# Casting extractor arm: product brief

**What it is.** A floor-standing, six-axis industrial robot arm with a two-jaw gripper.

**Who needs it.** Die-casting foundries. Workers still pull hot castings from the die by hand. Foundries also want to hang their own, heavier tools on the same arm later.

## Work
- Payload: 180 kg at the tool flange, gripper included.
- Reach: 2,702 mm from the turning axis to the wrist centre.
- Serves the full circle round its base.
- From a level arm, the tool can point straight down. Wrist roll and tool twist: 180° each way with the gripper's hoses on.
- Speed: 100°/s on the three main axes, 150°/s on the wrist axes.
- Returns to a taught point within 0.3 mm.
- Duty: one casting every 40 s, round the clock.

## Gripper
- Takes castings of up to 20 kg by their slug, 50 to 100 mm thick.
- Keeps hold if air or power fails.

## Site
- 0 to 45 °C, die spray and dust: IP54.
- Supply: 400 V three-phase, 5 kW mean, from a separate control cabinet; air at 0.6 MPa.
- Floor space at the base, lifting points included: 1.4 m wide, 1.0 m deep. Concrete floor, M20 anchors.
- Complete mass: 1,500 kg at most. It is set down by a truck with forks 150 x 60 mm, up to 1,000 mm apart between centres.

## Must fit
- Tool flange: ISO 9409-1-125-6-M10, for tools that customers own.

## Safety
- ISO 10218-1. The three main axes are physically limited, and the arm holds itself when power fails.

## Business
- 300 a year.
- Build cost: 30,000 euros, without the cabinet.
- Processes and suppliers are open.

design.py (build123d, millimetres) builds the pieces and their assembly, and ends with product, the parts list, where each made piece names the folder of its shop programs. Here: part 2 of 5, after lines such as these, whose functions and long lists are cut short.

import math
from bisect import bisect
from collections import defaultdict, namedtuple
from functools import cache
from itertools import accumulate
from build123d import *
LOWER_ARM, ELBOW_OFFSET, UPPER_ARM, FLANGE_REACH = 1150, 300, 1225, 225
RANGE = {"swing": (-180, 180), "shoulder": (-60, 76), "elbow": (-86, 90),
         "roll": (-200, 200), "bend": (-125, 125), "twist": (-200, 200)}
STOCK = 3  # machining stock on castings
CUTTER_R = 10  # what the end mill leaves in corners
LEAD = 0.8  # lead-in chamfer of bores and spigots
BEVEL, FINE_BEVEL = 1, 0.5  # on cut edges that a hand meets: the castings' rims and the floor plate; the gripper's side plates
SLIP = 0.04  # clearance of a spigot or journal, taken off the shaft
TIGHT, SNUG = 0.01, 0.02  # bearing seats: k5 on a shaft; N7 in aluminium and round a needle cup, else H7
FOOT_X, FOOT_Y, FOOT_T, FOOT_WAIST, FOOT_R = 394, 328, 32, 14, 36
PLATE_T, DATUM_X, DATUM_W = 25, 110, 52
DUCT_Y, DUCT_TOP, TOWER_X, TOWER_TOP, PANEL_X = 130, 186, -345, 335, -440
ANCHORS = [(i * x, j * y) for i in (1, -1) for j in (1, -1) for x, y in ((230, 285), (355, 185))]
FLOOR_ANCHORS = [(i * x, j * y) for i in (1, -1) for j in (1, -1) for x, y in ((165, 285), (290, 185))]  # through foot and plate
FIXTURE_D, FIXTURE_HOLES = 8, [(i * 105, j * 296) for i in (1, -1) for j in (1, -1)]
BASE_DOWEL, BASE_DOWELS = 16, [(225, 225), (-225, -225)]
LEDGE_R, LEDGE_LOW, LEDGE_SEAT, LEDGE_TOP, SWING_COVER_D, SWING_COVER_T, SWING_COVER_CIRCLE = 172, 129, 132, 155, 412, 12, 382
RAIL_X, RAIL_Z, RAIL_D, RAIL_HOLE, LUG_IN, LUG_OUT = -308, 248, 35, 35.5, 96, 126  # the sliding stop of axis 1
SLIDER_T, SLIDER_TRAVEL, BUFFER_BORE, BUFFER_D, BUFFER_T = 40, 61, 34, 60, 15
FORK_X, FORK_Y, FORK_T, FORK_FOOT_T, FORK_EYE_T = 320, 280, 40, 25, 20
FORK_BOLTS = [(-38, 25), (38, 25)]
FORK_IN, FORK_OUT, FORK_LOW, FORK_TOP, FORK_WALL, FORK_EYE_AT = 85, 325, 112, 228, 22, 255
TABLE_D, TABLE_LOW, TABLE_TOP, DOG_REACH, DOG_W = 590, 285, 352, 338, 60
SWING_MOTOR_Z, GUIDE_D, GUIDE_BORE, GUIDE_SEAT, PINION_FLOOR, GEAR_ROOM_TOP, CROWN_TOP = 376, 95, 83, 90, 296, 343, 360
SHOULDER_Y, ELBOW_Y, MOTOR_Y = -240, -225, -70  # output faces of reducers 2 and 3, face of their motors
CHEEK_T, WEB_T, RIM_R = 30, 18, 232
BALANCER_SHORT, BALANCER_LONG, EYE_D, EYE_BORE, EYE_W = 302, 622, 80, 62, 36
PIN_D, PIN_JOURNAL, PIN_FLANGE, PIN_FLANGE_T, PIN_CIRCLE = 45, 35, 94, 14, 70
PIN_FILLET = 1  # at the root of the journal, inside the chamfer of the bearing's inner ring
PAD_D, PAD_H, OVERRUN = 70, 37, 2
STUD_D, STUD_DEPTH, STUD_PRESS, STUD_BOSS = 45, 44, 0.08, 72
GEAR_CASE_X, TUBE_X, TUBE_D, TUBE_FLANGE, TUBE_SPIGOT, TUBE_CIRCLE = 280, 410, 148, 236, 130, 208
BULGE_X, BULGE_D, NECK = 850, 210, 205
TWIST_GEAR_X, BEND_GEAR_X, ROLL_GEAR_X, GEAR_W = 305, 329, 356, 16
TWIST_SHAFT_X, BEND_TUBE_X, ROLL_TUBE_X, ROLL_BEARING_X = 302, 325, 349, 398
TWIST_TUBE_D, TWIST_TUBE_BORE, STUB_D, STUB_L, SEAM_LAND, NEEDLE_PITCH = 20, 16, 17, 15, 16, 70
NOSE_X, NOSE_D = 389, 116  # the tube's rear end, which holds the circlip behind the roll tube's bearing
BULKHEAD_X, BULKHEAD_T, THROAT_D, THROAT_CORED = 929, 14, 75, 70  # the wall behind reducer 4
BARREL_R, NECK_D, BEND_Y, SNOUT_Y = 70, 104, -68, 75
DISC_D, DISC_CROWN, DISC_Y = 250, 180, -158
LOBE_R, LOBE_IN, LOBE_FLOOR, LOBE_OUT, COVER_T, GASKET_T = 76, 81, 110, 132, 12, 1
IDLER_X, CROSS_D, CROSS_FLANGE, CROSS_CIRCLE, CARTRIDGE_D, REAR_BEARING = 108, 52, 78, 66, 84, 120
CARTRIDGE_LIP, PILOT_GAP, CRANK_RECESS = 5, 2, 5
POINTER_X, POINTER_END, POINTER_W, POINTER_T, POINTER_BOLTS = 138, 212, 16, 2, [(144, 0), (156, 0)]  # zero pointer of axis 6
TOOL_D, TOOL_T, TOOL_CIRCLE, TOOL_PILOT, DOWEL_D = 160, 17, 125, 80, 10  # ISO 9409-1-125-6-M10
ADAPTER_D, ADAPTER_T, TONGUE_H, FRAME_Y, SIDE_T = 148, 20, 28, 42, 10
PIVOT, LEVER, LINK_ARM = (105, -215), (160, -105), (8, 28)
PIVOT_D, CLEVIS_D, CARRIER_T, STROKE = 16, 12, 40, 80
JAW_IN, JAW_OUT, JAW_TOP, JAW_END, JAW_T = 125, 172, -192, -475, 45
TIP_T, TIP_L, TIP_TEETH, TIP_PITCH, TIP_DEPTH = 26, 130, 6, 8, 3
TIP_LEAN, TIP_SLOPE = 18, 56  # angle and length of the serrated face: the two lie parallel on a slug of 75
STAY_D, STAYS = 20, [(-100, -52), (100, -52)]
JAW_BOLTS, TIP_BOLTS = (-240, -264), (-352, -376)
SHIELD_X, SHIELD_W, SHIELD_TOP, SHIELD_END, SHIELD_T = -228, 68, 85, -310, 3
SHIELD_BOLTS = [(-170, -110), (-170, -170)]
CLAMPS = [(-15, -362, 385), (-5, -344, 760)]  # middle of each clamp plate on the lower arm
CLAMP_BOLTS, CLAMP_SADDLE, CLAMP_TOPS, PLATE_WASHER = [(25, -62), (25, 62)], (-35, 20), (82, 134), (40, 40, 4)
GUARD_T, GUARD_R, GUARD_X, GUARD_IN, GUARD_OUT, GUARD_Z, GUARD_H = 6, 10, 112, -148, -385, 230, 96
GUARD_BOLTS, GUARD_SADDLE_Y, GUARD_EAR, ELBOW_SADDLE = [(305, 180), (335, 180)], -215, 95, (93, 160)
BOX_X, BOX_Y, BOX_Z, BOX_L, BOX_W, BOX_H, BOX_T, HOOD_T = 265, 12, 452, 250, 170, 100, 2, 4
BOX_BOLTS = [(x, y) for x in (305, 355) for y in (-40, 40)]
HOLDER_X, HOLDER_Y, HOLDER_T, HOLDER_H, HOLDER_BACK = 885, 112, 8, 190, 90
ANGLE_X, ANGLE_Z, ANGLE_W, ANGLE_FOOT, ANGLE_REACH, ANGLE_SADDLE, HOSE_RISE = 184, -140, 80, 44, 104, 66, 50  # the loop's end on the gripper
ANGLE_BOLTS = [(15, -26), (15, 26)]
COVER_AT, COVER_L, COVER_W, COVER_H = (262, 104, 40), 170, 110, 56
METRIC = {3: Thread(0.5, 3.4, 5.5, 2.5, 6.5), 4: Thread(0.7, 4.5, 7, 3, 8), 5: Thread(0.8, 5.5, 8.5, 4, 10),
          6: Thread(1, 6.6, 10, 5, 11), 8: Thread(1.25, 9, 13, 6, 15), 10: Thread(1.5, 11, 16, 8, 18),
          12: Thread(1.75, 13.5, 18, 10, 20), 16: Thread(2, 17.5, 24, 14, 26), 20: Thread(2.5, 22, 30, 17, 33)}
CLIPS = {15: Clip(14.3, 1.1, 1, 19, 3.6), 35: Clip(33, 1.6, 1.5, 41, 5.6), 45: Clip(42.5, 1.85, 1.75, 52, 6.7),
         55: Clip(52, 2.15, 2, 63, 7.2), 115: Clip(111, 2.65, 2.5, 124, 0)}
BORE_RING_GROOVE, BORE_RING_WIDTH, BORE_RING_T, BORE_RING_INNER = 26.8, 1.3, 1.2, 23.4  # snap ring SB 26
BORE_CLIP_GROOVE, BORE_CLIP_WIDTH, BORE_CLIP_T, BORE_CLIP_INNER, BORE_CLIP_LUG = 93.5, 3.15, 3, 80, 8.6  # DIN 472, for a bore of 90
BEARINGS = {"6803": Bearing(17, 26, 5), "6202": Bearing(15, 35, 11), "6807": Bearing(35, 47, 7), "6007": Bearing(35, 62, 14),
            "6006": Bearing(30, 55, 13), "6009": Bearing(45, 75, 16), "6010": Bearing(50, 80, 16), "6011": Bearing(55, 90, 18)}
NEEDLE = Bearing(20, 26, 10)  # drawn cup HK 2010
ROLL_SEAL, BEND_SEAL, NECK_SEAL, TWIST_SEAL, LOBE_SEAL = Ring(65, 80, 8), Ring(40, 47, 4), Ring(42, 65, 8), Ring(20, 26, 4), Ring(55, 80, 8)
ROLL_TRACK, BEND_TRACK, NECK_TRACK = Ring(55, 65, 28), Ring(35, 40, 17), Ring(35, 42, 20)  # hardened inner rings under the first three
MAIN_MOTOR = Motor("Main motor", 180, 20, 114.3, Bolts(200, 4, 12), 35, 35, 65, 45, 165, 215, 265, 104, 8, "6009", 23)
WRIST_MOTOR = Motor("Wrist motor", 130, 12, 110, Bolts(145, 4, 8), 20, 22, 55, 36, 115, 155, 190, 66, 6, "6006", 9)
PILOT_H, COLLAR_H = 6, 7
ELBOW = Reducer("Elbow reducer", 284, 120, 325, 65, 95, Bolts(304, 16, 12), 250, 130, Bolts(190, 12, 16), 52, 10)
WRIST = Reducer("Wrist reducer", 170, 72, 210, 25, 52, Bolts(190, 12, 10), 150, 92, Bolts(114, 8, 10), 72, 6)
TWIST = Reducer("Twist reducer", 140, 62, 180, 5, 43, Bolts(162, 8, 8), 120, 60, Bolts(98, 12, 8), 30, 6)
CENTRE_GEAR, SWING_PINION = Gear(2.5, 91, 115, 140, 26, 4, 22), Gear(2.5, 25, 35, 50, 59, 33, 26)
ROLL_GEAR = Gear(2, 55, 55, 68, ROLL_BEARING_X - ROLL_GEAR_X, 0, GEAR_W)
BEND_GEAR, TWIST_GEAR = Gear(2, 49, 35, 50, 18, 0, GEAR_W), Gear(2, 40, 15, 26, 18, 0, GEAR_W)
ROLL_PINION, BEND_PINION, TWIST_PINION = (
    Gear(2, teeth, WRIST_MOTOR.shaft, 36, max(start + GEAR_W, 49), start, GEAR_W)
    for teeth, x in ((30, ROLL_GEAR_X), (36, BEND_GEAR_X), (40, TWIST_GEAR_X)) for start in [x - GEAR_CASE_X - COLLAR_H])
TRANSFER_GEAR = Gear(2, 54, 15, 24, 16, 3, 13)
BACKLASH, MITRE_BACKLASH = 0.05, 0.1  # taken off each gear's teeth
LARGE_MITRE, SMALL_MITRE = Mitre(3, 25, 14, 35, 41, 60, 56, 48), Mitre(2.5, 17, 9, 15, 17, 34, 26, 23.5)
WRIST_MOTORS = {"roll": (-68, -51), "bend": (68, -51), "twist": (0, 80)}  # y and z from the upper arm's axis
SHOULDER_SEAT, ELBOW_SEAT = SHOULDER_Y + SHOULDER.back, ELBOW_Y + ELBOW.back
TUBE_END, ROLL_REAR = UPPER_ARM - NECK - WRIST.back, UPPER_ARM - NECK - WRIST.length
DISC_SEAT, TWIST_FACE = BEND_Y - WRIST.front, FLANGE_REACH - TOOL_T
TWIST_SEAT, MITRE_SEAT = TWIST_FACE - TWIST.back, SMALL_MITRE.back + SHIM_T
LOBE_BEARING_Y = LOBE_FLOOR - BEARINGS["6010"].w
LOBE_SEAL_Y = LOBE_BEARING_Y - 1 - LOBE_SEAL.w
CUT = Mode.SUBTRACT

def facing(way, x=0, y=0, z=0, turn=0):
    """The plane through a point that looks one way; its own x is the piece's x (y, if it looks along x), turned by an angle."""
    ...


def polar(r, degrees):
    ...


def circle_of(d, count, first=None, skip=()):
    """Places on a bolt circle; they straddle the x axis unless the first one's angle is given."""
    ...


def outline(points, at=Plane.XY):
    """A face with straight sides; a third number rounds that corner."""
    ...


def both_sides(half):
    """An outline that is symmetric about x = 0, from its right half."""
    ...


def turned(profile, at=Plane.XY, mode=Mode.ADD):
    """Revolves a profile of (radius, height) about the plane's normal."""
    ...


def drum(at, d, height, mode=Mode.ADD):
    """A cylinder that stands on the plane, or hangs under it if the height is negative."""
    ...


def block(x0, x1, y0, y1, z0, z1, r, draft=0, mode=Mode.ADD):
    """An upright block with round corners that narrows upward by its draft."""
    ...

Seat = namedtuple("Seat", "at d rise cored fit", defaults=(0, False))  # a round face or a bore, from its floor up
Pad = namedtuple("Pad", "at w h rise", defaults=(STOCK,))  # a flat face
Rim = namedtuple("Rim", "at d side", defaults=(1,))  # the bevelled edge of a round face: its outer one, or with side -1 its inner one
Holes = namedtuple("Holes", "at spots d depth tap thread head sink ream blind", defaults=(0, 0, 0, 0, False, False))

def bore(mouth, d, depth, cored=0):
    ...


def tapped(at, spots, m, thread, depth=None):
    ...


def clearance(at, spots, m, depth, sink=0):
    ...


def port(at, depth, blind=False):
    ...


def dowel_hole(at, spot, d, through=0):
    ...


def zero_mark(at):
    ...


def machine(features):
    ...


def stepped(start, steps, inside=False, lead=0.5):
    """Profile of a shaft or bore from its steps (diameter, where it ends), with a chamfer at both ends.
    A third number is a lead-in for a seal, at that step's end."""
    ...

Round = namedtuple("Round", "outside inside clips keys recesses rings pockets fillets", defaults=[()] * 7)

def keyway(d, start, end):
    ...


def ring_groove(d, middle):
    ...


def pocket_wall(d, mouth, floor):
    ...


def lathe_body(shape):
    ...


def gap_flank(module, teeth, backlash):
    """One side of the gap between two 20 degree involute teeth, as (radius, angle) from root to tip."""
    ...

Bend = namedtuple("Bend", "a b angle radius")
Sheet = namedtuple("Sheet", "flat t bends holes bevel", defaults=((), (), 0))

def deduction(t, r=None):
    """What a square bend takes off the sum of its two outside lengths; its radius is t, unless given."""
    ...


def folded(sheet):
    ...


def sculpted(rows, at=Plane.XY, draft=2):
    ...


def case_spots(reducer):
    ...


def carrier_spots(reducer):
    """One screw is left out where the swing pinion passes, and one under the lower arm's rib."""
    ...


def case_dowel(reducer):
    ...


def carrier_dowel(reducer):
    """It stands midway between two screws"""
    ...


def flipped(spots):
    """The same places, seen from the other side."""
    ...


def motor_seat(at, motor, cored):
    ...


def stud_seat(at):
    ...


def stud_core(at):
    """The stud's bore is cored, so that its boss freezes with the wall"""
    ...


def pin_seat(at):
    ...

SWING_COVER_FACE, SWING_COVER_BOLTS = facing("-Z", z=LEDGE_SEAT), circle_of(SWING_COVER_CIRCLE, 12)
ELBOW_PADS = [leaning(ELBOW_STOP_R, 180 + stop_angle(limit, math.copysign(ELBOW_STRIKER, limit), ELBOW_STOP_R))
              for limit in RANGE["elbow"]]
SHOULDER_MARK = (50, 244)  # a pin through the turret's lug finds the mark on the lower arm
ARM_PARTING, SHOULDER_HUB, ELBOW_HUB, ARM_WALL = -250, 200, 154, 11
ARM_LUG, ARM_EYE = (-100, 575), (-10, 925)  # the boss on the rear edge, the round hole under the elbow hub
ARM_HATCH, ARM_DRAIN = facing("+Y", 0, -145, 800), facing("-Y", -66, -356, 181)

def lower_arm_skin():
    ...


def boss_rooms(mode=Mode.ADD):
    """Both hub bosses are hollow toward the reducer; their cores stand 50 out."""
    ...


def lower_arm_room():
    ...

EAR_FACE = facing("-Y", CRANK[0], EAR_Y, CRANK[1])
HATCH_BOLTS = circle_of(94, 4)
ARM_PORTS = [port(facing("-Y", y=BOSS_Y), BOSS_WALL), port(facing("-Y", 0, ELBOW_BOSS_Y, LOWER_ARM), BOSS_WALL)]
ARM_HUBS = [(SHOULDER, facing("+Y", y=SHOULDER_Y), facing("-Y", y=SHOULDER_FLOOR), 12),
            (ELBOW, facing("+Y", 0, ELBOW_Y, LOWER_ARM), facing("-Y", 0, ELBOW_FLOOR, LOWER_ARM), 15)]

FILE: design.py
LOWER_ARM_CUTS = [
    *(cut for reducer, seat, floor, sink in ARM_HUBS for cut in (
        Seat(seat, reducer.d + 2, STOCK + 1, 70),
        bore(seat, reducer.pilot, PILOT_H + 2, 70),
        dowel_hole(seat, carrier_dowel(reducer), reducer.dowel),
        clearance(floor, flipped(carrier_spots(reducer)), 16, 42, sink))),
    Seat(EAR_FACE, PIN_FLANGE + 6, 66, 70),
    *pin_seat(EAR_FACE),
    *(cut for clamp in CLAMPS for cut in (Pad(facing("-Y", *clamp), 104, 168, STOCK + 2), tapped(facing("-Y", *clamp), CLAMP_BOLTS, 8, 13))),
    Seat(ARM_HATCH, 124, STOCK + 1, 60),
    Rim(ARM_HATCH, 117),
    tapped(ARM_HATCH, HATCH_BOLTS, 5, 10),
    Seat(facing("-Y", ARM_EYE[0], -300, ARM_EYE[1]), 36, 24)]
EYEBOLT_FACE = Plane(Pos(0, ARM_PARTING, LOWER_ARM) * Rot(0, 106, 0) * Pos(0, 0, ELBOW_HUB))  # lifting thread in the front of the elbow hub
LOWER_ARM_HOLES = [*ARM_PORTS, Holes(ARM_DRAIN, [(0, 0)], 10, 26), zero_mark(facing("+Y", SHOULDER_MARK[0], -142, SHOULDER_MARK[1])),
                   zero_mark(facing("-X", -ELBOW_HUB, ELBOW_Y - 12, LOWER_ARM)), tapped(EYEBOLT_FACE, [(0, 0)], 16, 28)]


def make_lower_arm():
    with BuildPart() as arm:
        add(lower_arm_skin())
        add(lower_arm_room(), mode=CUT)
        boss_rooms(CUT)
        machine(LOWER_ARM_CUTS + LOWER_ARM_HOLES)
    return arm.part


CASING_ROWS = [(40, -124, 92, -158, 150, 5, 0), (150, -124, 96, -142, 230, 5, 50), (255, -124, 98, -112, 280, 5, 90),
               (335, -118, 96, -10, 300, 4, 160), (398, -84, 80, 170, 310, 3, 245)]
CASING_ROOM = [(120, -113, 83, -135, 190, 5, 40), (250, -113, 87, -100, 262, 5, 90), (326, -107, 85, -6, 280, 4, 152),
               (368, -88, 74, 104, 290, 3.3, 205)]
FOREARM_AXIS = facing("+X", z=ELBOW_OFFSET)
WRIST_MOTOR_FACES = {axis: facing("-X", GEAR_CASE_X, y, ELBOW_OFFSET + z) for axis, (y, z) in WRIST_MOTORS.items()}
PINIONS = {"roll": ROLL_PINION, "bend": BEND_PINION, "twist": TWIST_PINION}
COVER_FACE, ELBOW_MOTOR_FACE = facing("+Y", *COVER_AT, turn=-60), facing("+Y", y=MOTOR_Y, turn=90)
COVER_BOLTS = [(-68, 0), (68, 0)]


@cache
def elbow_casing_blank():
    axis, seat, rear = facing("+Y"), ELBOW_SEAT - STOCK, GEAR_CASE_X - STOCK
    with BuildPart() as room:
        add(sculpted(CASING_ROOM))
        block(-50, 420, -150, 150, 160, 400, 5, mode=CUT)
        drum(axis.offset(-150), 346, 300, CUT)
        for x, z in ELBOW_PADS:
            drum(facing("+Y", x, seat, z), STUD_BOSS + 2, 64, CUT)
        with BuildSketch(COVER_FACE.offset(10)):
            SlotOverall(108, 66)
        extrude(amount=-70)
    with BuildPart() as casing:
        # Body from the barrel up to the gear case, stepped under the wrist motors
        add(sculpted(CASING_ROWS))
        extrude(outline([(-50, 170), (rear + 5, 170, 4), (rear + 5, 400), (-50, 400)], Plane.XZ), 160, both=True, mode=CUT)
        turned([(0, seat), (168, seat), (170, -60, 60), (158, 94, 6), (0, 94)], axis)
        for x, z in ELBOW_PADS:
            drum(facing("+Y", x, seat, z), STUD_BOSS, 62)
            drum(facing("+Y", x * 0.85, seat + 6, z * 0.85), STUD_BOSS + 16, 52)
        # Gear case: three motor seats that blend into the round seat of the tube
        faces = [outline(both_sides(half), FOREARM_AXIS.offset(x)) for x, half in (
            (rear, [(140, -122, 24), (140, 24, 30), (72, 149, 24)]), (312, [(140, -122, 30), (140, 26, 40), (72, 148, 30)]),
            (356, [(134, -122, 62), (136, 36, 80), (70, 142, 60)]), (394, [(114, -116, 98), (120, 48, 100), (56, 118, 90)]))]
        loft(faces)
        extrude(outline([(rear - 1, 176), (rear + 5, 176), (rear + 5, 192), (rear - 1, 193)], Plane.XZ), 160, both=True, mode=CUT)
        drum(FOREARM_AXIS.offset(TUBE_X + STOCK), TUBE_FLANGE + 8, -40)
        block(288, 372, -56, 56, 400, BOX_Z + STOCK, 14)
        extrude(outline([(286, 160, 12), (354, 160, 12), (354, 214, 12), (286, 214, 12)], facing("-Y", y=-108)), STOCK - GUARD_IN - 108)
        with BuildSketch(COVER_FACE.offset(STOCK)):
            RectangleRounded(COVER_L + 4, COVER_W + 4, 8)
        extrude(amount=-34)
        # Hollows
        add(room.part, mode=CUT)
        turned([(0, MOTOR_Y + STOCK), (156, MOTOR_Y + STOCK, 16), (145, 120), (0, 120)], axis, CUT)
        drum(axis.offset(MOTOR_Y - CHEEK_T + 1), ELBOW.d - 2 * STOCK, -60, CUT)
        drum(axis, 90, -120, CUT)
        for x, z in ELBOW_PADS:
            stud_core(facing("-Y", x, ELBOW_SEAT, z))
        turned([(0, TWIST_SHAFT_X - 6), (9, TWIST_SHAFT_X - 6), (14, 300), (52, 300), (52, 324), (92, 324, 10), (92, 382, 10), (62, 390),
                (62, 420), (0, 420)], FOREARM_AXIS, CUT)
        for name, gear in PINIONS.items():
            r, end = gear.module * (gear.teeth / 2 + 1) + 5, COLLAR_H + gear.start + gear.width + 4
            turned([(0, 10), (r, 10), (r, -end), (35, -end), (35, -96, 12), (0, -96)], WRIST_MOTOR_FACES[name], CUT)
    return casing.part


ELBOW_FACE, TUBE_FACE = facing("-Y", y=ELBOW_SEAT), FOREARM_AXIS.offset(TUBE_X)
TUBE_BOLTS, TUBE_DOWEL = circle_of(TUBE_CIRCLE, 12), (TUBE_CIRCLE / 2, 0)
CASING_PORTS = [*(port(facing("+Y", x, MOTOR_Y, z), CHEEK_T) for x, z in ((0, 110), (-110, 0))),
                port(facing("+Y", 312, 140, 262), 36), port(facing("-Y", 312, -140, 272), 48)]
ELBOW_CASING_CUTS = [
    Seat(ELBOW_FACE, 346, STOCK + 1, ELBOW.d - 10),
    bore(ELBOW_FACE, ELBOW.d, 27, ELBOW.d - 10),
    tapped(ELBOW_FACE, case_spots(ELBOW), 12, 23),
    dowel_hole(ELBOW_FACE, case_dowel(ELBOW), ELBOW.dowel),
    *(cut for x, z in ELBOW_PADS for cut in stud_seat(facing("-Y", x, ELBOW_SEAT, z))),
    Pad(facing("-Y", 320, GUARD_IN, 187), 72, 58),
    tapped(facing("-Y", y=GUARD_IN), GUARD_BOLTS, 8, 15),
    Seat(ELBOW_MOTOR_FACE, 250, STOCK + 1, 86),
    *motor_seat(ELBOW_MOTOR_FACE, MAIN_MOTOR, 86),
    Pad(COVER_FACE, COVER_L + 8, COVER_W + 8),
    tapped(COVER_FACE, COVER_BOLTS, 6, 12),
    Pad(facing("-X", GEAR_CASE_X, 0, ELBOW_OFFSET + 23), 290, 262),
    *(cut for face in WRIST_MOTOR_FACES.values() for cut in motor_seat(face, WRIST_MOTOR, 70)),
    Seat(TUBE_FACE, TUBE_FLANGE + 12, STOCK + 1, 120),
    Rim(TUBE_FACE, TUBE_FLANGE + 8),
    bore(TUBE_FACE, TUBE_SPIGOT, 14, 120),
    tapped(TUBE_FACE, TUBE_BOLTS, 10, 19, 23),
    dowel_hole(TUBE_FACE, TUBE_DOWEL, DOWEL_D),
    Pad(facing("+Z", 330, 0, BOX_Z), 88, 116),
    tapped(facing("+Z", z=BOX_Z), BOX_BOLTS, 8, 16),
    *CASING_PORTS]
CASING_MARKS = [zero_mark(facing("-X", -168, ELBOW_SEAT + 10))]


def make_elbow_casing():
    with BuildPart() as casing:
        add(elbow_casing_blank())
        machine(ELBOW_CASING_CUTS + CASING_MARKS)
    return casing.part


# The upper arm is built along z. A seal in the wall at each end keeps its middle dry.
TUBE_FLANGE_T, TUBE_RING_X = 20, TUBE_X - 6
ROLL_SEAT = BEARINGS["6011"]._replace(outer=BEARINGS["6011"].outer - SNUG)
TUBE_SKIN = [(TUBE_FLANGE / 2, TUBE_X + TUBE_FLANGE_T), (90, TUBE_X + TUBE_FLANGE_T), (90, TUBE_X + 26, 3), (82, TUBE_X + 32, 8),
             (TUBE_D / 2, TUBE_X + 90, 200), (TUBE_D / 2, BULGE_X - 25, 30), (BULGE_D / 2 - 2, BULGE_X + 20, 30)]
ROLL_SHOULDER, BULGE_ROOM = ROLL_BEARING_X + ROLL_SEAT.w, 80
ROLL_SEAL_FLOORS = ROLL_SHOULDER + 2 + ROLL_SEAL.w, BULKHEAD_X - 1 - ROLL_SEAL.w
TUBE_ROOM = [(THROAT_CORED / 2, ROLL_SEAL_FLOORS[0] + 3), (61, TUBE_X + 46), (61, BULGE_X - 15), (BULGE_ROOM, BULGE_X + 25),
             (BULGE_ROOM, BULKHEAD_X - BULKHEAD_T, 8), (THROAT_CORED / 2, BULKHEAD_X - BULKHEAD_T), (THROAT_CORED / 2, BULKHEAD_X),
             (BULGE_ROOM, BULKHEAD_X, 4)]
TUBE_REAR_BORE = [*pocket_wall(ROLL_SEAT.outer, NOSE_X, ROLL_SHOULDER), *pocket_wall(ROLL_SEAL.outer, ROLL_SHOULDER, ROLL_SEAL_FLOORS[0]),
                  (THROAT_D / 2, ROLL_SEAL_FLOORS[0]), (THROAT_D / 2, ROLL_SEAL_FLOORS[0] + 8)]
TUBE_CLIP_X = ROLL_BEARING_X - BORE_CLIP_WIDTH
TUBE_MOUTH = pocket_wall(WRIST.d, TUBE_END, ROLL_REAR - 2)
BULKHEAD_BORE = [*pocket_wall(ROLL_SEAL.outer, BULKHEAD_X, ROLL_SEAL_FLOORS[1]),
                 (THROAT_D / 2, ROLL_SEAL_FLOORS[1]), (THROAT_D / 2, BULKHEAD_X - BULKHEAD_T - 2)]
HOLDER_FACE, HOLDER_BOLTS = facing("+Y", 0, HOLDER_Y, HOLDER_X), [(-18, 0), (18, 0)]
TUBE_PORTS = [port(facing(way, side * (BULGE_D / 2 - 0.5), 0, BULKHEAD_X + 9), 28) for way, side in (("+X", 1), ("-X", -1))]
UPPER_ARM_CUTS = [
    clearance(facing("-Z", z=TUBE_X), TUBE_BOLTS, 10, TUBE_FLANGE_T),
    dowel_hole(facing("-Z", z=TUBE_X, turn=-90), TUBE_DOWEL, DOWEL_D),
    tapped(facing("+Z", z=TUBE_END), case_spots(WRIST), 10, 31),
    dowel_hole(facing("+Z", z=TUBE_END, turn=90), case_dowel(WRIST), WRIST.dowel),
    zero_mark(facing("-X", -BULGE_D / 2, 0, TUBE_END - 10)),
    tapped(HOLDER_FACE, HOLDER_BOLTS, 8, 15),
    *TUBE_PORTS]
TUBE_RIMS = [Rim(facing("+Z", z=TUBE_X + TUBE_FLANGE_T), TUBE_FLANGE), Rim(facing("+Z", z=TUBE_END), BULGE_D)]


def holder_pad():
    turned([(0, -30), (36, -30), (30, 0), (0, 0)], HOLDER_FACE)


def tube_rear():
    """Nose, spigot and the face of the flange."""
    nose, spigot, step = NOSE_D / 2, (TUBE_SPIGOT - SLIP) / 2, ROLL_BEARING_X
    return [(nose - LEAD, NOSE_X), (nose, NOSE_X + LEAD), (nose, step), (spigot - LEAD, step), (spigot, step + LEAD), (spigot, TUBE_X),
            (TUBE_FLANGE / 2, TUBE_X)]


def make_upper_arm():
    with BuildPart() as arm:
        turned([(THROAT_CORED / 2, NOSE_X), *tube_rear(), *TUBE_SKIN, (BULGE_D / 2, TUBE_END), (BULGE_ROOM, TUBE_END), *TUBE_ROOM[::-1]])
        holder_pad()
        for wall in (TUBE_REAR_BORE, BULKHEAD_BORE, TUBE_MOUTH):
            turned([(0, wall[0][1]), *wall, (0, wall[-1][1])], mode=CUT)
        drum(Plane.XY.offset(TUBE_CLIP_X), BORE_CLIP_GROOVE, BORE_CLIP_WIDTH, CUT)
        ring_groove(TUBE_SPIGOT, TUBE_RING_X)
        machine(UPPER_ARM_CUTS + TUBE_RIMS)
    return arm.part


def wrist_base_skin():
    with BuildPart() as skin:
        turned([(0, -NECK - STOCK), (75, -NECK - STOCK), (75, -178, 4), (NECK_D / 2, -158, 20), (NECK_D / 2, 0), (0, 0)], facing("+X"))
        turned([(0, BEND_Y - STOCK), (BARREL_R, BEND_Y - STOCK), (BARREL_R, 56, 10), (45, 66, 4), (44, SNOUT_Y + STOCK),
                (0, SNOUT_Y + STOCK)], facing("+Y"))
    return skin.part


def wrist_base_room():
    with BuildPart() as room:
        r = CARTRIDGE_D / 2
        turned([(0, -NECK - 10), (r - STOCK, -NECK - 10), (r - STOCK, -122), (r + 1, -116), (r + 1, -10), (0, -10)], facing("+X"))
        turned([(0, BEND_Y - 10), (r, BEND_Y - 10), (r, -44), (50, -36), (50, 40, 8), (CROSS_D / 2 - STOCK, 46),
                (CROSS_D / 2 - STOCK, SNOUT_Y + 10), (0, SNOUT_Y + 10)], facing("+Y"))
    return room.part


CROSS_BOLTS = circle_of(CROSS_CIRCLE, 4)
NECK_BORE = PILOT_H + PILOT_GAP + CARTRIDGE_LIP  # reducer 4 seats on its face alone; its pilot stays clear of the bend cartridge
WRIST_BASE_CUTS = [
    Seat(facing("-X", -NECK), 156, STOCK + 1, 74),
    bore(facing("-X", -NECK), WRIST.pilot, NECK_BORE, 74),
    bore(facing("-X", NECK_BORE - NECK), CARTRIDGE_D, 77, 74),
    tapped(facing("-X", -NECK), carrier_spots(WRIST), 10, 17),
    dowel_hole(facing("-X", -NECK), carrier_dowel(WRIST), WRIST.dowel),
    Seat(facing("-Y", y=BEND_Y), 146, STOCK + 1, 80),
    bore(facing("-Y", y=BEND_Y), WRIST.pilot, PILOT_H + 1, 80),
    tapped(facing("-Y", y=BEND_Y), carrier_spots(WRIST), 10, 17),
    dowel_hole(facing("-Y", y=BEND_Y), carrier_dowel(WRIST), WRIST.dowel),
    Seat(facing("+Y", y=SNOUT_Y), 96, STOCK + 1, 42),
    bore(facing("+Y", y=SNOUT_Y), CROSS_D, 37, 42),
    tapped(facing("+Y", y=SNOUT_Y), CROSS_BOLTS, 5, 11)]
WRIST_BASE_MARKS = [zero_mark(facing("+Z", 12 - NECK, 0, WRIST.carrier / 2)), zero_mark(facing("-Y", -DISC_D / 2 - 10, -NECK_D / 2))]


def make_wrist_base():
    with BuildPart() as base:
        add(wrist_base_skin())
        add(wrist_base_room(), mode=CUT)
        machine(WRIST_BASE_CUTS + WRIST_BASE_MARKS)
    return base.part


@cache
def wrist_body_blank():
    disc_in, swept = BEND_Y - 2, NECK_D / 2 + 3
    with BuildPart() as body:
        turned([(0, 50), (80, 50), (93, 120, 40), (92, TWIST_SEAT + STOCK), (0, TWIST_SEAT + STOCK)], facing("+X"))
        extrude(outline([(40, -72), (160, -52, 10), (160, 52, 10), (40, 72)], facing("-Y", y=LOBE_IN + 4)), LOBE_IN - disc_in + 8)
        # Room for the barrel of the wrist base, and for its neck at both ends of the range
        turned([(0, disc_in), (BARREL_R + 3, disc_in), (BARREL_R + 3, 62), (52, 70), (52, LOBE_IN), (0, LOBE_IN)], facing("+Y"), CUT)
        for limit in RANGE["bend"]:
            with Locations(Rot(0, limit, 0) * Pos(-120, 0, -math.copysign(40, limit))):
                Box(240, 2 * swept + 2, 2 * swept + 80, mode=CUT)
        drum(facing("-Y", y=disc_in), DISC_D, disc_in - DISC_SEAT + STOCK)
        extrude(outline([(62, -106), (161, -50), (161, 50), (62, 106)], facing("-Y", y=disc_in - 1)), 19)
        rib = [(100, -POINTER_W / 2 - 4), (TWIST_SEAT + STOCK, -POINTER_W / 2 - 4), (TWIST_SEAT + STOCK, POINTER_W / 2 + 4), (100, POINTER_W / 2 + 4)]
        extrude(outline(rib, facing("+Y", y=DISC_SEAT - STOCK)), 12)
        with BuildSketch(facing("+Y", IDLER_X / 2, LOBE_IN)):
            SlotCenterToCenter(IDLER_X, 2 * LOBE_R)
        extrude(amount=LOBE_OUT + STOCK - LOBE_IN)
        # Hollows
        drum(facing("-Y", y=disc_in), WRIST.d - 2 * STOCK, 40, CUT)
        for x in (0, IDLER_X):
            drum(facing("+Y", x, LOBE_FLOOR), 120, 40, CUT)
        drum(facing("+Y", y=LOBE_IN - 1), 74, LOBE_OUT - LOBE_IN, CUT)
        turned([(0, -52), (26, -52, 12), (26, 30), (23, 34), (23, LOBE_OUT), (0, LOBE_OUT)], facing("+Y", IDLER_X), CUT)
        drum(facing("+X", IDLER_X), 51, 70, CUT)
        drum(facing("+X", TWIST_FACE - TWIST.length + 2), TWIST.d - 2 * STOCK, 40, CUT)
    return body.part


LOBE_BOLTS = [(x + u, v) for x, angles in ((0, (90, 150, 210, 270)), (IDLER_X, (-90, -30, 30, 90)))
              for u, v in (polar(LOBE_R - 8, a) for a in angles)]
DISC_FACE, DISC_BOLTS = facing("-Y", y=DISC_SEAT), circle_of(DISC_D - 18, 6, 0)
# Axis 6 is greased onto its mitre pair, and vents from the far side of the reducer's input face
TWIST_FLOOR, TWIST_PORT_X, TWIST_PORT_R, TWIST_PORT_LEAN = TWIST_FACE - TWIST.length - 1, 141, 92.5, 8
TWIST_PORTS = [port(Plane(Rot(turn, 0, 0) * Pos(TWIST_PORT_X, 0, TWIST_PORT_R) * Rot(0, TWIST_PORT_LEAN, 0)), depth)
               for turn, depth in ((0, 70), (180, 33))]

WRIST_BODY_CUTS = [
    Seat(DISC_FACE, DISC_D + 6, STOCK + 1, WRIST.d - 10),
    bore(DISC_FACE, WRIST.d, WRIST.front - 2, WRIST.d - 10),
    Seat(facing("-Y", y=BEND_Y + 2), WRIST.carrier + 6, 4, 130),
    tapped(DISC_FACE, case_spots(WRIST), 10, 16, 19),
    dowel_hole(DISC_FACE, case_dowel(WRIST), WRIST.dowel),
    tapped(DISC_FACE, DISC_BOLTS, 6, 12),
    Pad(facing("-Y", (DISC_D / 2 + TWIST_SEAT) / 2, DISC_SEAT), 64, POINTER_W + 24),
    tapped(DISC_FACE, POINTER_BOLTS, 4, 8),
    Pad(facing("+Y", IDLER_X / 2, LOBE_OUT), IDLER_X + 2 * LOBE_R + 4, 2 * LOBE_R + 4),
    Seat(facing("+Y", y=LOBE_IN - 1), CROSS_FLANGE + 1, LOBE_FLOOR - LOBE_IN + 1, 70),
    bore(facing("+Y", y=LOBE_FLOOR), BEARINGS["6010"].outer, LOBE_FLOOR - LOBE_SEAL_Y, CROSS_FLANGE),
    Seat(facing("+Y", IDLER_X, SNOUT_Y), CROSS_FLANGE + 1, LOBE_FLOOR - SNOUT_Y, 42),
    bore(facing("+Y", IDLER_X, SNOUT_Y), CROSS_D, 46, 42),
    tapped(facing("+Y", IDLER_X, SNOUT_Y), CROSS_BOLTS, 5, 11),
    tapped(facing("+Y", y=LOBE_OUT), LOBE_BOLTS, 5, 11),
    Seat(facing("+X", TWIST_SEAT), TWIST.flange + 8, 22, TWIST.d - 10),
    bore(facing("+X", TWIST_SEAT), TWIST.d, TWIST_SEAT - TWIST_FLOOR, 46),
    Seat(facing("+X", TWIST_FLOOR - 15, 0, -50), 26, 15),
    tapped(facing("+X", TWIST_SEAT), case_spots(TWIST), 8, 14),
    dowel_hole(facing("+X", TWIST_SEAT), case_dowel(TWIST), TWIST.dowel)]
WRIST_BODY_HOLES = [zero_mark(facing("-X", -DISC_D / 2, BEND_Y - 12)), *TWIST_PORTS]


def make_wrist_body():
    with BuildPart() as body:
        add(wrist_body_blank())
        machine(WRIST_BODY_CUTS + WRIST_BODY_HOLES)
    return body.part


DISC_H, DISC_RIM = DISC_SEAT - GASKET_T - DISC_Y, 47
DISC_SKIN = [(DISC_D / 2 - 1.5, DISC_RIM, 7), (DISC_CROWN / 2 + 2, DISC_RIM, 3), (DISC_CROWN / 2 - 1, DISC_H, 7), (0, DISC_H)]
DISC_ROOM = [(0, DISC_H - 10), (79, DISC_H - 10), (87, 49), (88, 40)]
DISC_PORT = port(facing("+Z", z=DISC_H), 10)
WRIST_COVER_CUTS = [clearance(facing("+Z", z=DISC_RIM), DISC_BOLTS, 6, DISC_RIM, 7), DISC_PORT]


def crown_flat():
    """The crown is flattened on the side of the tool."""
    r = DISC_CROWN / 2
    extrude(outline([(r + 2, DISC_H - 12), (r + 2, DISC_H + 3), (r - 18, DISC_H + 3)], Plane.XZ), r, both=True, mode=CUT)


def make_wrist_cover():
    r = WRIST.flange / 2
    with BuildPart() as cover:
        turned([(r + LEAD, 0), (DISC_D / 2, 0), *DISC_SKIN, *DISC_ROOM, (r, DISC_ROOM[-1][1]), (r, LEAD)])
        crown_flat()
        machine(WRIST_COVER_CUTS)
    return cover.part


# ---------------------------------------------------------------- Gears, shafts and other turned pieces
def gear_blank(gear):
    tip, end = gear.module * (gear.teeth + 2), gear.start + gear.width
    steps = [(gear.hub, gear.start)] * (gear.start > 0) + [(tip, end)] + [(gear.hub, gear.length)] * (gear.length > end)
    return Round(stepped(0, steps), stepped(0, [(gear.bore, gear.length)], inside=True))


def spur_gear(gear):
    flank = gap_flank(gear.module, gear.teeth, BACKLASH)
    with BuildPart() as wheel:
        lathe_body(gear_blank(gear))
        keyway(gear.bore, 0, gear.length)
        with BuildSketch(Plane.XY.offset(gear.start)):
            with BuildLine():
                sides = [Spline([polar(r, side * a) for r, a in flank]) for side in (1, -1)]
                for end in (0, 1):
                    Line(sides[0] @ end, sides[1] @ end)
            make_face()
        gap = extrude(amount=gear.width, dir=(0, 0, 1), mode=Mode.PRIVATE)
        with PolarLocations(0, gear.teeth):
            add(gap, mode=CUT)
    return wheel.part


def lathe_piece(shape, cuts=()):
    with BuildPart() as piece:
        lathe_body(shape)
        machine(cuts)
    return piece.part


def make_centre_gear():
    return spur_gear(CENTRE_GEAR)


def make_swing_pinion():
    return spur_gear(SWING_PINION)


def make_roll_gear():
    return spur_gear(ROLL_GEAR)


def make_roll_pinion():
    return spur_gear(ROLL_PINION)


def make_bend_gear():
    return spur_gear(BEND_GEAR)


def make_bend_pinion():
    return spur_gear(BEND_PINION)


def make_twist_gear():
    return spur_gear(TWIST_GEAR)


def make_twist_pinion():
    return spur_gear(TWIST_PINION)


def make_transfer_gear():
    return spur_gear(TRANSFER_GEAR)


GUIDE_SEAL, GUIDE_LOW, GUIDE_TOP = (90, 110, 10), LEDGE_SEAT - GASKET_T - SWING_COVER_T, CROWN_TOP + 3
GUIDE_TUBE = Round(stepped(GUIDE_LOW, [(GUIDE_SEAL[0], LEDGE_SEAT + 6), (GUIDE_D, GEAR_ROOM_TOP), (GUIDE_SEAT + 0.1, GUIDE_TOP)], lead=1),
                   stepped(GUIDE_LOW, [(GUIDE_BORE, GUIDE_TOP)], inside=True, lead=2))


def make_guide_tube():
    return lathe_piece(GUIDE_TUBE)


# The three nested shafts: z counts from the elbow axis. Each is located at one end and floats at the other.
BEND_SHOULDER, TWIST_BEARING_X = ROLL_TUBE_X + BEARINGS["6807"].w, BEND_TUBE_X + 3
TWIST_SHOULDER, BEND_TUBE_END, MITRE_END = TWIST_BEARING_X + BEARINGS["6803"].w, UPPER_ARM - MITRE_SEAT, SMALL_MITRE.front - 3.5
LARGE_KEY = (35, (LARGE_MITRE.front + LARGE_MITRE.back) / 2, 16)
SMALL_KEY = (15, (SMALL_MITRE.front + SMALL_MITRE.back) / 2, 14)
BEND_SEAL_FLOOR, ROLL_TRACK_X = BEND_SHOULDER + 4 + BEND_SEAL.w, ROLL_REAR - 4 - ROLL_TRACK.w
NECK_TRACK_X = UPPER_ARM - REAR_BEARING - BEARINGS["6007"].w - NECK_TRACK.w
NEEDLES_X = [BEND_TUBE_END - NEEDLE.w - NEEDLE_PITCH, BEND_TUBE_END - NEEDLE.w]
TWIST_SEAL_X = NEEDLES_X[0] - 1 - TWIST_SEAL.w
TRACK_SEAT = ROLL_TRACK.d + 0.03  # its fit alone holds the front track; the other tracks lie between a shoulder and a bearing
ROLL_TUBE = Round(stepped(ROLL_TUBE_X, [(55 + TIGHT, ROLL_SHOULDER + ROLL_TRACK.w), (60, ROLL_TRACK_X), (TRACK_SEAT, ROLL_TRACK_X + ROLL_TRACK.w),
                                        (55 - SLIP, ROLL_REAR + 56)]),
                  stepped(ROLL_TUBE_X, [(BEARINGS["6807"].outer, BEND_SEAL_FLOOR), (44, ROLL_REAR + 56)], inside=True),
                  [(55, ROLL_GEAR_X - CLIPS[55].t)], [(55, ROLL_GEAR_X + 26, 22), (55, ROLL_REAR + 28, 36)])
BEND_TUBE = Round(stepped(BEND_TUBE_X, [(35 + TIGHT, BEND_SHOULDER + BEND_TRACK.w), (40, NECK_TRACK_X), (35 + TIGHT, BEND_TUBE_END)]),
                  stepped(BEND_TUBE_X, [(BEARINGS["6803"].outer, TWIST_SHOULDER), (24, TWIST_SEAL_X), (NEEDLE.outer - SNUG, BEND_TUBE_END)],
                          inside=True),
                  [(35, BEND_GEAR_X - CLIPS[35].t), (35, UPPER_ARM - LARGE_MITRE.front)],
                  [(35, BEND_GEAR_X + 10, 16), (35, UPPER_ARM - LARGE_KEY[1], 16)],
                  [(BORE_RING_GROOVE, BEARINGS["6803"].outer, TWIST_BEARING_X - BORE_RING_WIDTH, BORE_RING_WIDTH)])
# The twist shaft is a thin tube, TIG-welded between two stubs, straightened to 0.2 and then ground between centres.
# Two needle bearings hold its front end straight: it would whirl at 7,300 rpm, and runs at 3,580 at most.
TWIST_TUBE_X, TWIST_TUBE_END = TWIST_SHOULDER + SEAM_LAND, TWIST_SEAL_X - 2 - SEAM_LAND
TWIST_SPACER = TWIST_BEARING_X - TWIST_GEAR_X - TWIST_GEAR.length
TWIST_SHAFT = Round(stepped(TWIST_TUBE_X, [(TWIST_TUBE_D, TWIST_TUBE_END)], lead=0.3),
                    stepped(TWIST_TUBE_X, [(STUB_D, TWIST_TUBE_X + STUB_L + 2), (TWIST_TUBE_BORE, TWIST_TUBE_END - STUB_L - 2), (STUB_D, TWIST_TUBE_END)],
                            inside=True, lead=0.3))
WELD_VENT = Holes(facing("+X", TWIST_TUBE_D / 2, 0, TWIST_TUBE_X + 2 * STUB_L), [(0, 0)], 3, TWIST_TUBE_D)
GEAR_STUB = Round(stepped(TWIST_SHAFT_X, [(15 + TIGHT, TWIST_BEARING_X + 0.5), (BEARINGS["6803"].d + TIGHT, TWIST_SHOULDER),
                                          (TWIST_TUBE_D, TWIST_TUBE_X), (STUB_D - SLIP, TWIST_TUBE_X + STUB_L)]),
                  clips=[(15, TWIST_GEAR_X - CLIPS[15].t)], keys=[(15, TWIST_GEAR_X + 9, 14)])
MITRE_STUB = Round(stepped(TWIST_TUBE_END - STUB_L, [(STUB_D - SLIP, TWIST_TUBE_END), (NEEDLE.d, UPPER_ARM - SMALL_MITRE.back),
                                                     (15 + TIGHT, UPPER_ARM - MITRE_END)]),
                   clips=[(15, UPPER_ARM - SMALL_MITRE.front)], keys=[(15, UPPER_ARM - SMALL_KEY[1], 14)])


def make_gear_stub():
    return lathe_piece(GEAR_STUB)


def make_mitre_stub():
    return lathe_piece(MITRE_STUB)


def make_roll_tube():
    return lathe_piece(ROLL_TUBE)


def make_bend_tube():
    return lathe_piece(BEND_TUBE)


def make_twist_shaft():
    return lathe_piece(TWIST_SHAFT, [WELD_VENT])


# Cartridges and short shafts of the wrist: z counts from the apex of their mitre gear
CARTRIDGE_SEAT, CARTRIDGE_END, CROSS_W = CARTRIDGE_D + 0.06, NECK - PILOT_H - PILOT_GAP, BEARINGS["6202"].w
NECK_SEAL_FLOOR = REAR_BEARING + BEARINGS["6007"].w + 6
# The bend cartridge is pressed in behind its bearings, so that the fit doesn't close their seats
BEND_CARTRIDGE = Round(stepped(LARGE_MITRE.back, [(76, 110), (CARTRIDGE_D - 0.5, REAR_BEARING + 34), (CARTRIDGE_SEAT, CARTRIDGE_END - CARTRIDGE_LIP),
                                                  (WRIST.pilot - 0.5, CARTRIDGE_END)]),
                       stepped(LARGE_MITRE.back, [(62, LARGE_MITRE.back + 14), (56, REAR_BEARING), (62, NECK_SEAL_FLOOR),
                                                  (NECK_SEAL.outer, CARTRIDGE_END)], inside=True))
CROSS_CARTRIDGE = Round(stepped(MITRE_SEAT + 2, [(CROSS_D - SLIP, SNOUT_Y), (CROSS_FLANGE, SNOUT_Y + 9), (LOBE_SEAL.d, LOBE_BEARING_Y, 1.2),
                                                 (50 + TIGHT, LOBE_FLOOR)]),
                        stepped(MITRE_SEAT + 2, [(35, MITRE_SEAT + CROSS_W), (31, LOBE_FLOOR - CROSS_W), (35, LOBE_FLOOR)], inside=True),
                        rings=[(CROSS_D, SNOUT_Y - 15)])
CROSS_CARTRIDGE_CUTS = [clearance(facing("+Z", z=SNOUT_Y + 9), CROSS_BOLTS, 5, 9, 5)]
TRANSFER_END, CRANK_START, CRANK_END = LOBE_FLOOR + TRANSFER_GEAR.length, 4 - BEND_Y, WRIST.length - CRANK_RECESS - BEND_Y
CROSS_SHAFT = Round(stepped(MITRE_END, [(15 + TIGHT, MITRE_SEAT + CROSS_W), (19, LOBE_FLOOR - CROSS_W), (15 + TIGHT, TRANSFER_END + 3.5)]),
                    clips=[(15, SMALL_MITRE.front - CLIPS[15].t), (15, TRANSFER_END)], keys=[SMALL_KEY, (15, LOBE_FLOOR + 8, 14)])
BEND_STUB = Round(stepped(MITRE_SEAT, [(35 + TIGHT, LARGE_MITRE.back), (60, CRANK_START), (55 - SLIP, CRANK_END + 7)]),
                  clips=[(35, LARGE_MITRE.front - CLIPS[35].t), (55, CRANK_END)], keys=[LARGE_KEY, (55, CRANK_START + 34, 36)])


def make_bend_cartridge():
    return lathe_piece(BEND_CARTRIDGE)


def make_cross_cartridge():
    return lathe_piece(CROSS_CARTRIDGE, CROSS_CARTRIDGE_CUTS)


def make_cross_shaft():
    return lathe_piece(CROSS_SHAFT)


def make_bend_stub():
    return lathe_piece(BEND_STUB)


PIN_SHANK, PIN_SEAT = CHEEK_T + 2.8, PIN_JOURNAL - TIGHT  # g6 in the bearing
PIN_CLIP = -PIN_SHANK - EYE_W - 0.2 - CLIPS[PIN_JOURNAL].t  # it keeps the rod's eye on; the trunnions are shut in between the cheeks
BALANCER_PIN = Round(stepped(PIN_CLIP - 4.5, [(PIN_SEAT, -PIN_SHANK), (PIN_D - SLIP, 0), (PIN_FLANGE, PIN_FLANGE_T)], lead=1),
                     clips=[(PIN_JOURNAL, PIN_CLIP)], fillets=[(PIN_SEAT, -PIN_SHANK, PIN_FILLET)])
PIN_PORT = port(facing("+Z", z=PIN_FLANGE_T), PIN_FLANGE_T + PIN_SHANK + EYE_W / 2 + 3, blind=True)
BALANCER_PIN_CUTS = [clearance(facing("+Z", z=PIN_FLANGE_T), circle_of(PIN_CIRCLE, 4), 8, PIN_FLANGE_T, 8), PIN_PORT]
GREASE_WAY = Holes(facing("+X", PIN_JOURNAL / 2, 0, -PIN_SHANK - EYE_W / 2), [(0, 0)], 4, PIN_JOURNAL / 2, blind=True)  # to the inner ring's groove


def make_balancer_pin():
    return lathe_piece(BALANCER_PIN, [*BALANCER_PIN_CUTS, GREASE_WAY])


# A drive's peak torque puts 61 kN on a stud, and bends it with 175 MPa
STOP_STUD = Round(stepped(-STUD_DEPTH, [(STUD_D + STUD_PRESS, PAD_H + 6)], lead=1), clips=[(STUD_D, PAD_H)])
STOP_RAIL = Round(stepped(-LUG_OUT - 5, [(RAIL_D, LUG_OUT + 5)], lead=1), clips=[(RAIL_D, -LUG_OUT - CLIPS[RAIL_D].t), (RAIL_D, LUG_OUT)])


def make_stop_rail():
    return lathe_piece(STOP_RAIL)


def make_stop_stud():
    return lathe_piece(STOP_STUD)


TOOL_BOLTS, TOOL_DOWEL = circle_of(TOOL_CIRCLE, 6, 0), [(0, TOOL_CIRCLE / 2)]
# The floor between its two pilot bores closes reducer 6
TOOL_FLANGE = Round(stepped(0, [(TOOL_D - SLIP, TOOL_T)], lead=1), pockets=[(TOOL_PILOT, 0, 8), (TWIST.pilot, TOOL_T, TOOL_T - PILOT_H - 0.8)])
TOOL_FLANGE_CUTS = [clearance(facing("-Z"), carrier_spots(TWIST), 8, TOOL_T, 9), dowel_hole(facing("-Z"), *flipped(TOOL_DOWEL), DOWEL_D),
                    tapped(facing("-Z"), TOOL_BOLTS, 10, TOOL_T, TOOL_T),
                    dowel_hole(facing("-Z", turn=-90), carrier_dowel(TWIST), TWIST.dowel, TOOL_T), zero_mark(facing("-Y", 0, -TOOL_D / 2, TOOL_T / 2))]


def make_tool_flange():
    return lathe_piece(TOOL_FLANGE, TOOL_FLANGE_CUTS)


GEAR_COVER_RIM, GEAR_COVER_CROWN = 7, 116
GEAR_COVER_PORT = port(facing("+Z", z=COVER_T), COVER_T)
GEAR_COVER_CUTS = [clearance(facing("+Z", z=GEAR_COVER_RIM), LOBE_BOLTS, 5, GEAR_COVER_RIM), GEAR_COVER_PORT]


def gear_cover_blank(stock=0):
    with BuildPart() as cover:
        for z in (-stock, GEAR_COVER_RIM):
            with BuildSketch(facing("+Z", IDLER_X / 2, 0, z)):
                SlotCenterToCenter(IDLER_X, 2 * LOBE_R - 3 - z / 5)
        loft(ruled=True)
        turned([(0, 2), (GEAR_COVER_CROWN / 2 + 2, 2), (GEAR_COVER_CROWN / 2, COVER_T, 4), (0, COVER_T)])
    return cover.part


def make_gear_cover():
    with BuildPart() as cover:
        add(gear_cover_blank())
        machine(GEAR_COVER_CUTS)
    return cover.part


# ---------------------------------------------------------------- Gripper
SIDE_BOLTS = [(x, -ADAPTER_T - TONGUE_H / 2) for x in (-36, 0, 36)]
ADAPTER = Round(stepped(-ADAPTER_T - TONGUE_H, [(ADAPTER_D, 0), (TOOL_PILOT - SLIP, 6)], lead=LEAD))
ADAPTER_PIN_HOLE = dowel_hole(facing("+Z"), TOOL_DOWEL[0], DOWEL_D)
ADAPTER_CUTS = [
    *(Pad(facing("-Z", 0, side * (FRAME_Y + 18), -ADAPTER_T), ADAPTER_D + 4, 36, TONGUE_H) for side in (1, -1)),
    clearance(facing("-Z", z=-ADAPTER_T - TONGUE_H), TOOL_BOLTS[::3], 10, ADAPTER_T + TONGUE_H, TONGUE_H + 10),
    clearance(facing("-Z", z=-ADAPTER_T), TOOL_BOLTS[1:3] + TOOL_BOLTS[4:], 10, ADAPTER_T, 10),
    ADAPTER_PIN_HOLE,
    *(tapped(facing(way, y=side * FRAME_Y), [(x, -side * z) for x, z in SIDE_BOLTS], 10, 23) for way, side in (("+Y", 1), ("-Y", -1)))]


def make_gripper_adapter():
    return lathe_piece(ADAPTER, ADAPTER_CUTS)


# Carrier, jaw and tip lie as on the right of the gripper, seen from the front; z is their thickness
LINK_PINS = [(PIVOT[0] - LINK_ARM[0], PIVOT[1] + side * LINK_ARM[1]) for side in (1, -1)]
CARRIER_OUTLINE = [(142, -88, 14), (142, -155, 6), (82, -181, 10), (66, -236, 14), (104, -276, 6), (JAW_IN + 2, -276),
                   (JAW_IN + 2, -184, 4), (178, -184, 6), (178, -88, 14)]
CARRIER_CUTS = [
    Pad(facing("+X", JAW_IN, JAW_TOP - 46), 100, CARRIER_T + 2 * CUTTER_R, 2),
    Holes(facing("+Z", z=CARRIER_T / 2), [PIVOT], PIVOT_D + 4, CARRIER_T, ream=True),
    Holes(facing("+Z", z=CARRIER_T / 2), [LEVER], CLEVIS_D, CARRIER_T, ream=True),
    tapped(facing("+Z", z=CARRIER_T / 2), LINK_PINS[:1], 8, 15),
    tapped(facing("-Z", z=-CARRIER_T / 2), flipped(LINK_PINS[1:]), 8, 15),
    tapped(facing("+X", JAW_IN), [(y, 0) for y in JAW_BOLTS], 10, 14)]


def make_jaw_carrier():
    with BuildPart() as carrier:
        extrude(outline(CARRIER_OUTLINE), CARRIER_T / 2, both=True)
        machine(CARRIER_CUTS)
    return carrier.part


JAW_OUTLINE = [(JAW_IN, JAW_TOP), (JAW_IN, JAW_END), (JAW_OUT - 8, JAW_END, 5), (JAW_OUT, -395), (JAW_OUT, JAW_TOP, 5)]
JAW_CUTS = [clearance(facing("+X", JAW_OUT), [(y, 0) for y in JAW_BOLTS], 10, JAW_OUT - JAW_IN, 14),
            tapped(facing("-X", JAW_IN), [(y, 0) for y in TIP_BOLTS], 8, 15)]


def make_long_jaw():
    with BuildPart() as jaw:
        extrude(outline(JAW_OUTLINE), JAW_T / 2, both=True)
        machine(JAW_CUTS)
    return jaw.part


TIP_FACE, TIP_END = JAW_IN - TIP_T, JAW_END + 5
TIP_RUN, TIP_RISE = polar(TIP_SLOPE, TIP_LEAN)
TIP_GRIP = Plane((TIP_FACE + TIP_RISE, TIP_END), x_dir=(-TIP_RISE, TIP_RUN), z_dir=(-TIP_RUN, -TIP_RISE))
TIP_CUTS = [clearance(facing("-X", TIP_FACE), [(y, 0) for y in TIP_BOLTS], 8, TIP_T, TIP_T - 8)]


def make_jaw_tip():
    with BuildPart() as tip:
        extrude(outline([(JAW_IN, TIP_END), (JAW_IN, TIP_END + TIP_L), (TIP_FACE, TIP_END + TIP_L), (TIP_FACE, TIP_END + TIP_RUN),
                         (TIP_FACE + TIP_RISE, TIP_END)]), JAW_T / 2, both=True)
        vee = outline([(-TIP_DEPTH - 0.5, 0.5), (0, -TIP_DEPTH), (TIP_DEPTH + 0.5, 0.5)], Plane.XZ)
        extrude([TIP_GRIP * Pos(TIP_PITCH * (k + 1), 0) * vee for k in range(TIP_TEETH)], JAW_T, both=True, mode=CUT)
        machine(TIP_CUTS)
    return tip.part


PIVOT_END = -FRAME_Y - SIDE_T - 0.5  # the washer seats on the pin's end, clear of the side plate
PIVOT_PIN = Round(stepped(PIVOT_END, [(PIVOT_D - SLIP, FRAME_Y + SIDE_T), (26, FRAME_Y + SIDE_T + 6)]))
PIVOT_PIN_CUTS = [tapped(facing("-Z", z=PIVOT_END), [(0, 0)], 8, 18)]
PIVOT_SPACER = Round(stepped(0, [(25, FRAME_Y - CARRIER_T / 2 - 0.2)]), stepped(0, [(PIVOT_D + 0.5, FRAME_Y - CARRIER_T / 2 - 0.2)], inside=True))
FRAME_STAY = Round(stepped(-FRAME_Y, [(STAY_D, FRAME_Y)]))
FRAME_STAY_CUTS = [tapped(facing(way, z=side * FRAME_Y), [(0, 0)], 8, 18) for way, side in (("+Z", 1), ("-Z", -1))]


def make_frame_stay():
    return lathe_piece(FRAME_STAY, FRAME_STAY_CUTS)


def make_pivot_pin():
    return lathe_piece(PIVOT_PIN, PIVOT_PIN_CUTS)


def make_pivot_spacer():
    return lathe_piece(PIVOT_SPACER)


# ---------------------------------------------------------------- Plate and sheet
def pierce(spots, m=None, d=None):
    with Locations(*spots):
        Circle((d or METRIC[m].clear) / 2, mode=CUT)


def jig_tapped(t, spots, m):
    return tapped(facing("+Z", z=t), spots, m, t, t)


def side_plate_sheet():
    half = [(78, -ADAPTER_T - 1, 8), (150, -58, 20), (186, -98, 10), (186, -196, 10), (140, -216, 15), (124, -254, 20), (70, -254, 20), (42, -204, 15)]
    with BuildSketch() as flat:
        add(outline(both_sides(half)))
        add(outline([(-128, -166, 8), (152, -166, 8), (152, -84, 8), (110, -70), (-52, -70, 30), (-128, -140, 10)]), mode=CUT)
        pierce(SIDE_BOLTS, 10)
        pierce(STAYS, 8)
    pivots = Holes(facing("+Z", z=SIDE_T), [PIVOT, (-PIVOT[0], PIVOT[1])], PIVOT_D, SIDE_T, ream=True)
    angle = [(ANGLE_X - x, ANGLE_Z + z) for x, z in ANGLE_BOLTS]
    return Sheet(flat.face(), SIDE_T, holes=[pivots, jig_tapped(SIDE_T, SHIELD_BOLTS + angle, 6)], bevel=FINE_BEVEL)


def make_side_plate():
    return folded(side_plate_sheet())


LINK_T, LINK_ENDS = 8, [(-LINK_PINS[0][0], LINK_PINS[0][1]), LINK_PINS[1]]


def cross_link_sheet():
    with BuildSketch() as flat:
        SlotCenterPoint((0, PIVOT[1]), LINK_ENDS[1], 20)
    return Sheet(flat.face(), LINK_T, holes=[Holes(facing("+Z", z=LINK_T), LINK_ENDS, 10, LINK_T, ream=True)])


def make_cross_link():
    return folded(cross_link_sheet())


def heat_shield_sheet():
    t, half = SHIELD_T, FRAME_Y + SIDE_T + SHIELD_T
    line, edge = half - deduction(t) / 2, half + SHIELD_W - deduction(t)
    with BuildSketch() as flat:
        add(outline(both_sides([(edge, SHIELD_END, 4), (edge, SHIELD_TOP, 4)])))
        pierce([(side * (half + x - SHIELD_X - deduction(t)), z) for x, z in SHIELD_BOLTS for side in (1, -1)], 6)
    return Sheet(flat.face(), t, [Bend((line, SHIELD_TOP), (line, SHIELD_END), 90, t), Bend((-line, SHIELD_END), (-line, SHIELD_TOP), 90, t)])


def make_heat_shield():
    return folded(heat_shield_sheet())


def floor_plate_sheet():
    with BuildSketch() as flat:
        RectangleRounded(2 * FOOT_X + 4, 2 * FOOT_Y + 4, FOOT_R)
    top = facing("+Z", z=PLATE_T)
    holes = [jig_tapped(PLATE_T, ANCHORS, 20), clearance(top, FLOOR_ANCHORS, 20, PLATE_T),
             *(dowel_hole(top, spot, BASE_DOWEL) for spot in BASE_DOWELS), Holes(top, FIXTURE_HOLES, FIXTURE_D, PLATE_T)]
    return Sheet(flat.face(), PLATE_T, holes=holes, bevel=BEVEL)


def make_floor_plate():
    return folded(floor_plate_sheet())


SEAL_SEAT = bore(facing("+Z", z=SWING_COVER_T), GUIDE_SEAL[1], GUIDE_SEAL[2], GUIDE_D)


def swing_cover_sheet():
    with BuildSketch() as flat:
        Circle(SWING_COVER_D / 2 - 0.15)
        Circle(GUIDE_D / 2 + 2, mode=CUT)
    return Sheet(flat.face(), SWING_COVER_T, holes=[clearance(facing("+Z", z=SWING_COVER_T), SWING_COVER_BOLTS, 6, SWING_COVER_T)])


def make_swing_cover():
    with BuildPart() as cover:
        add(folded(swing_cover_sheet()))
        machine([SEAL_SEAT])
    return cover.part


def swing_gasket_sheet():
    with BuildSketch() as flat:
        Circle(SWING_COVER_D / 2 - 0.5)
        Circle(LEDGE_R, mode=CUT)
        pierce(SWING_COVER_BOLTS, 6)
    return Sheet(flat.face(), GASKET_T)


def make_swing_gasket():
    return folded(swing_gasket_sheet())


def stop_slider_sheet():
    """The table's dog pushes its nose along the rail, so that axis 1 makes half a turn each way. Its foot keeps it upright."""
    foot, shoulder = DUCT_TOP + 1.5 - RAIL_Z, TABLE_LOW - 5 - RAIL_Z
    flat = outline([(-30, foot, 4), (46, foot, 4), (32, shoulder, 12), (8, shoulder, 4), (8, 72, 4), (-30, 72, 4)])
    return Sheet(flat, SLIDER_T, holes=[Holes(facing("+Z", z=SLIDER_T), [(0, 0)], RAIL_HOLE, SLIDER_T)])


def make_stop_slider():
    return folded(stop_slider_sheet())


def fork_frame_sheet():
    w = FORK_WALL
    with BuildSketch() as flat:
        add(outline([(-40, FORK_FOOT_T), (FORK_IN + 5, FORK_FOOT_T, 40), (FORK_OUT, FORK_LOW, 22), (FORK_OUT, FORK_TOP, 18),
                     (FORK_IN, FORK_TOP, 14), (FORK_IN, 75, 25), (-40, 48, 10)]))
        add(outline([(FORK_IN + w, FORK_LOW + 12, 10), (FORK_OUT - w, FORK_LOW + 12, 10), (FORK_OUT - w, FORK_TOP - w, 10),
                     (FORK_IN + w, FORK_TOP - w, 10)]), mode=CUT)
    return Sheet(flat.face(), FORK_T, holes=[Holes(facing("+Z", z=FORK_T), [(72, 52)], 16, FORK_T)])


def make_fork_frame():
    return folded(fork_frame_sheet())


def fork_foot_sheet():
    with BuildSketch() as flat:
        RectangleRounded(108, 96, 18)
    return Sheet(flat.face(), FORK_FOOT_T, holes=[clearance(facing("+Z", z=FORK_FOOT_T), FORK_BOLTS, 16, FORK_FOOT_T)])


def make_fork_foot():
    return folded(fork_foot_sheet())


def fork_eye_sheet():
    with BuildSketch() as flat:
        add(outline([(-54, 0), (54, 0), (0, 135, 34)]))
        add(outline([(-34, -1), (34, -1), (0, 84, 16)]), mode=CUT)
    return Sheet(flat.face(), FORK_EYE_T)


def make_fork_eye():
    return folded(fork_eye_sheet())
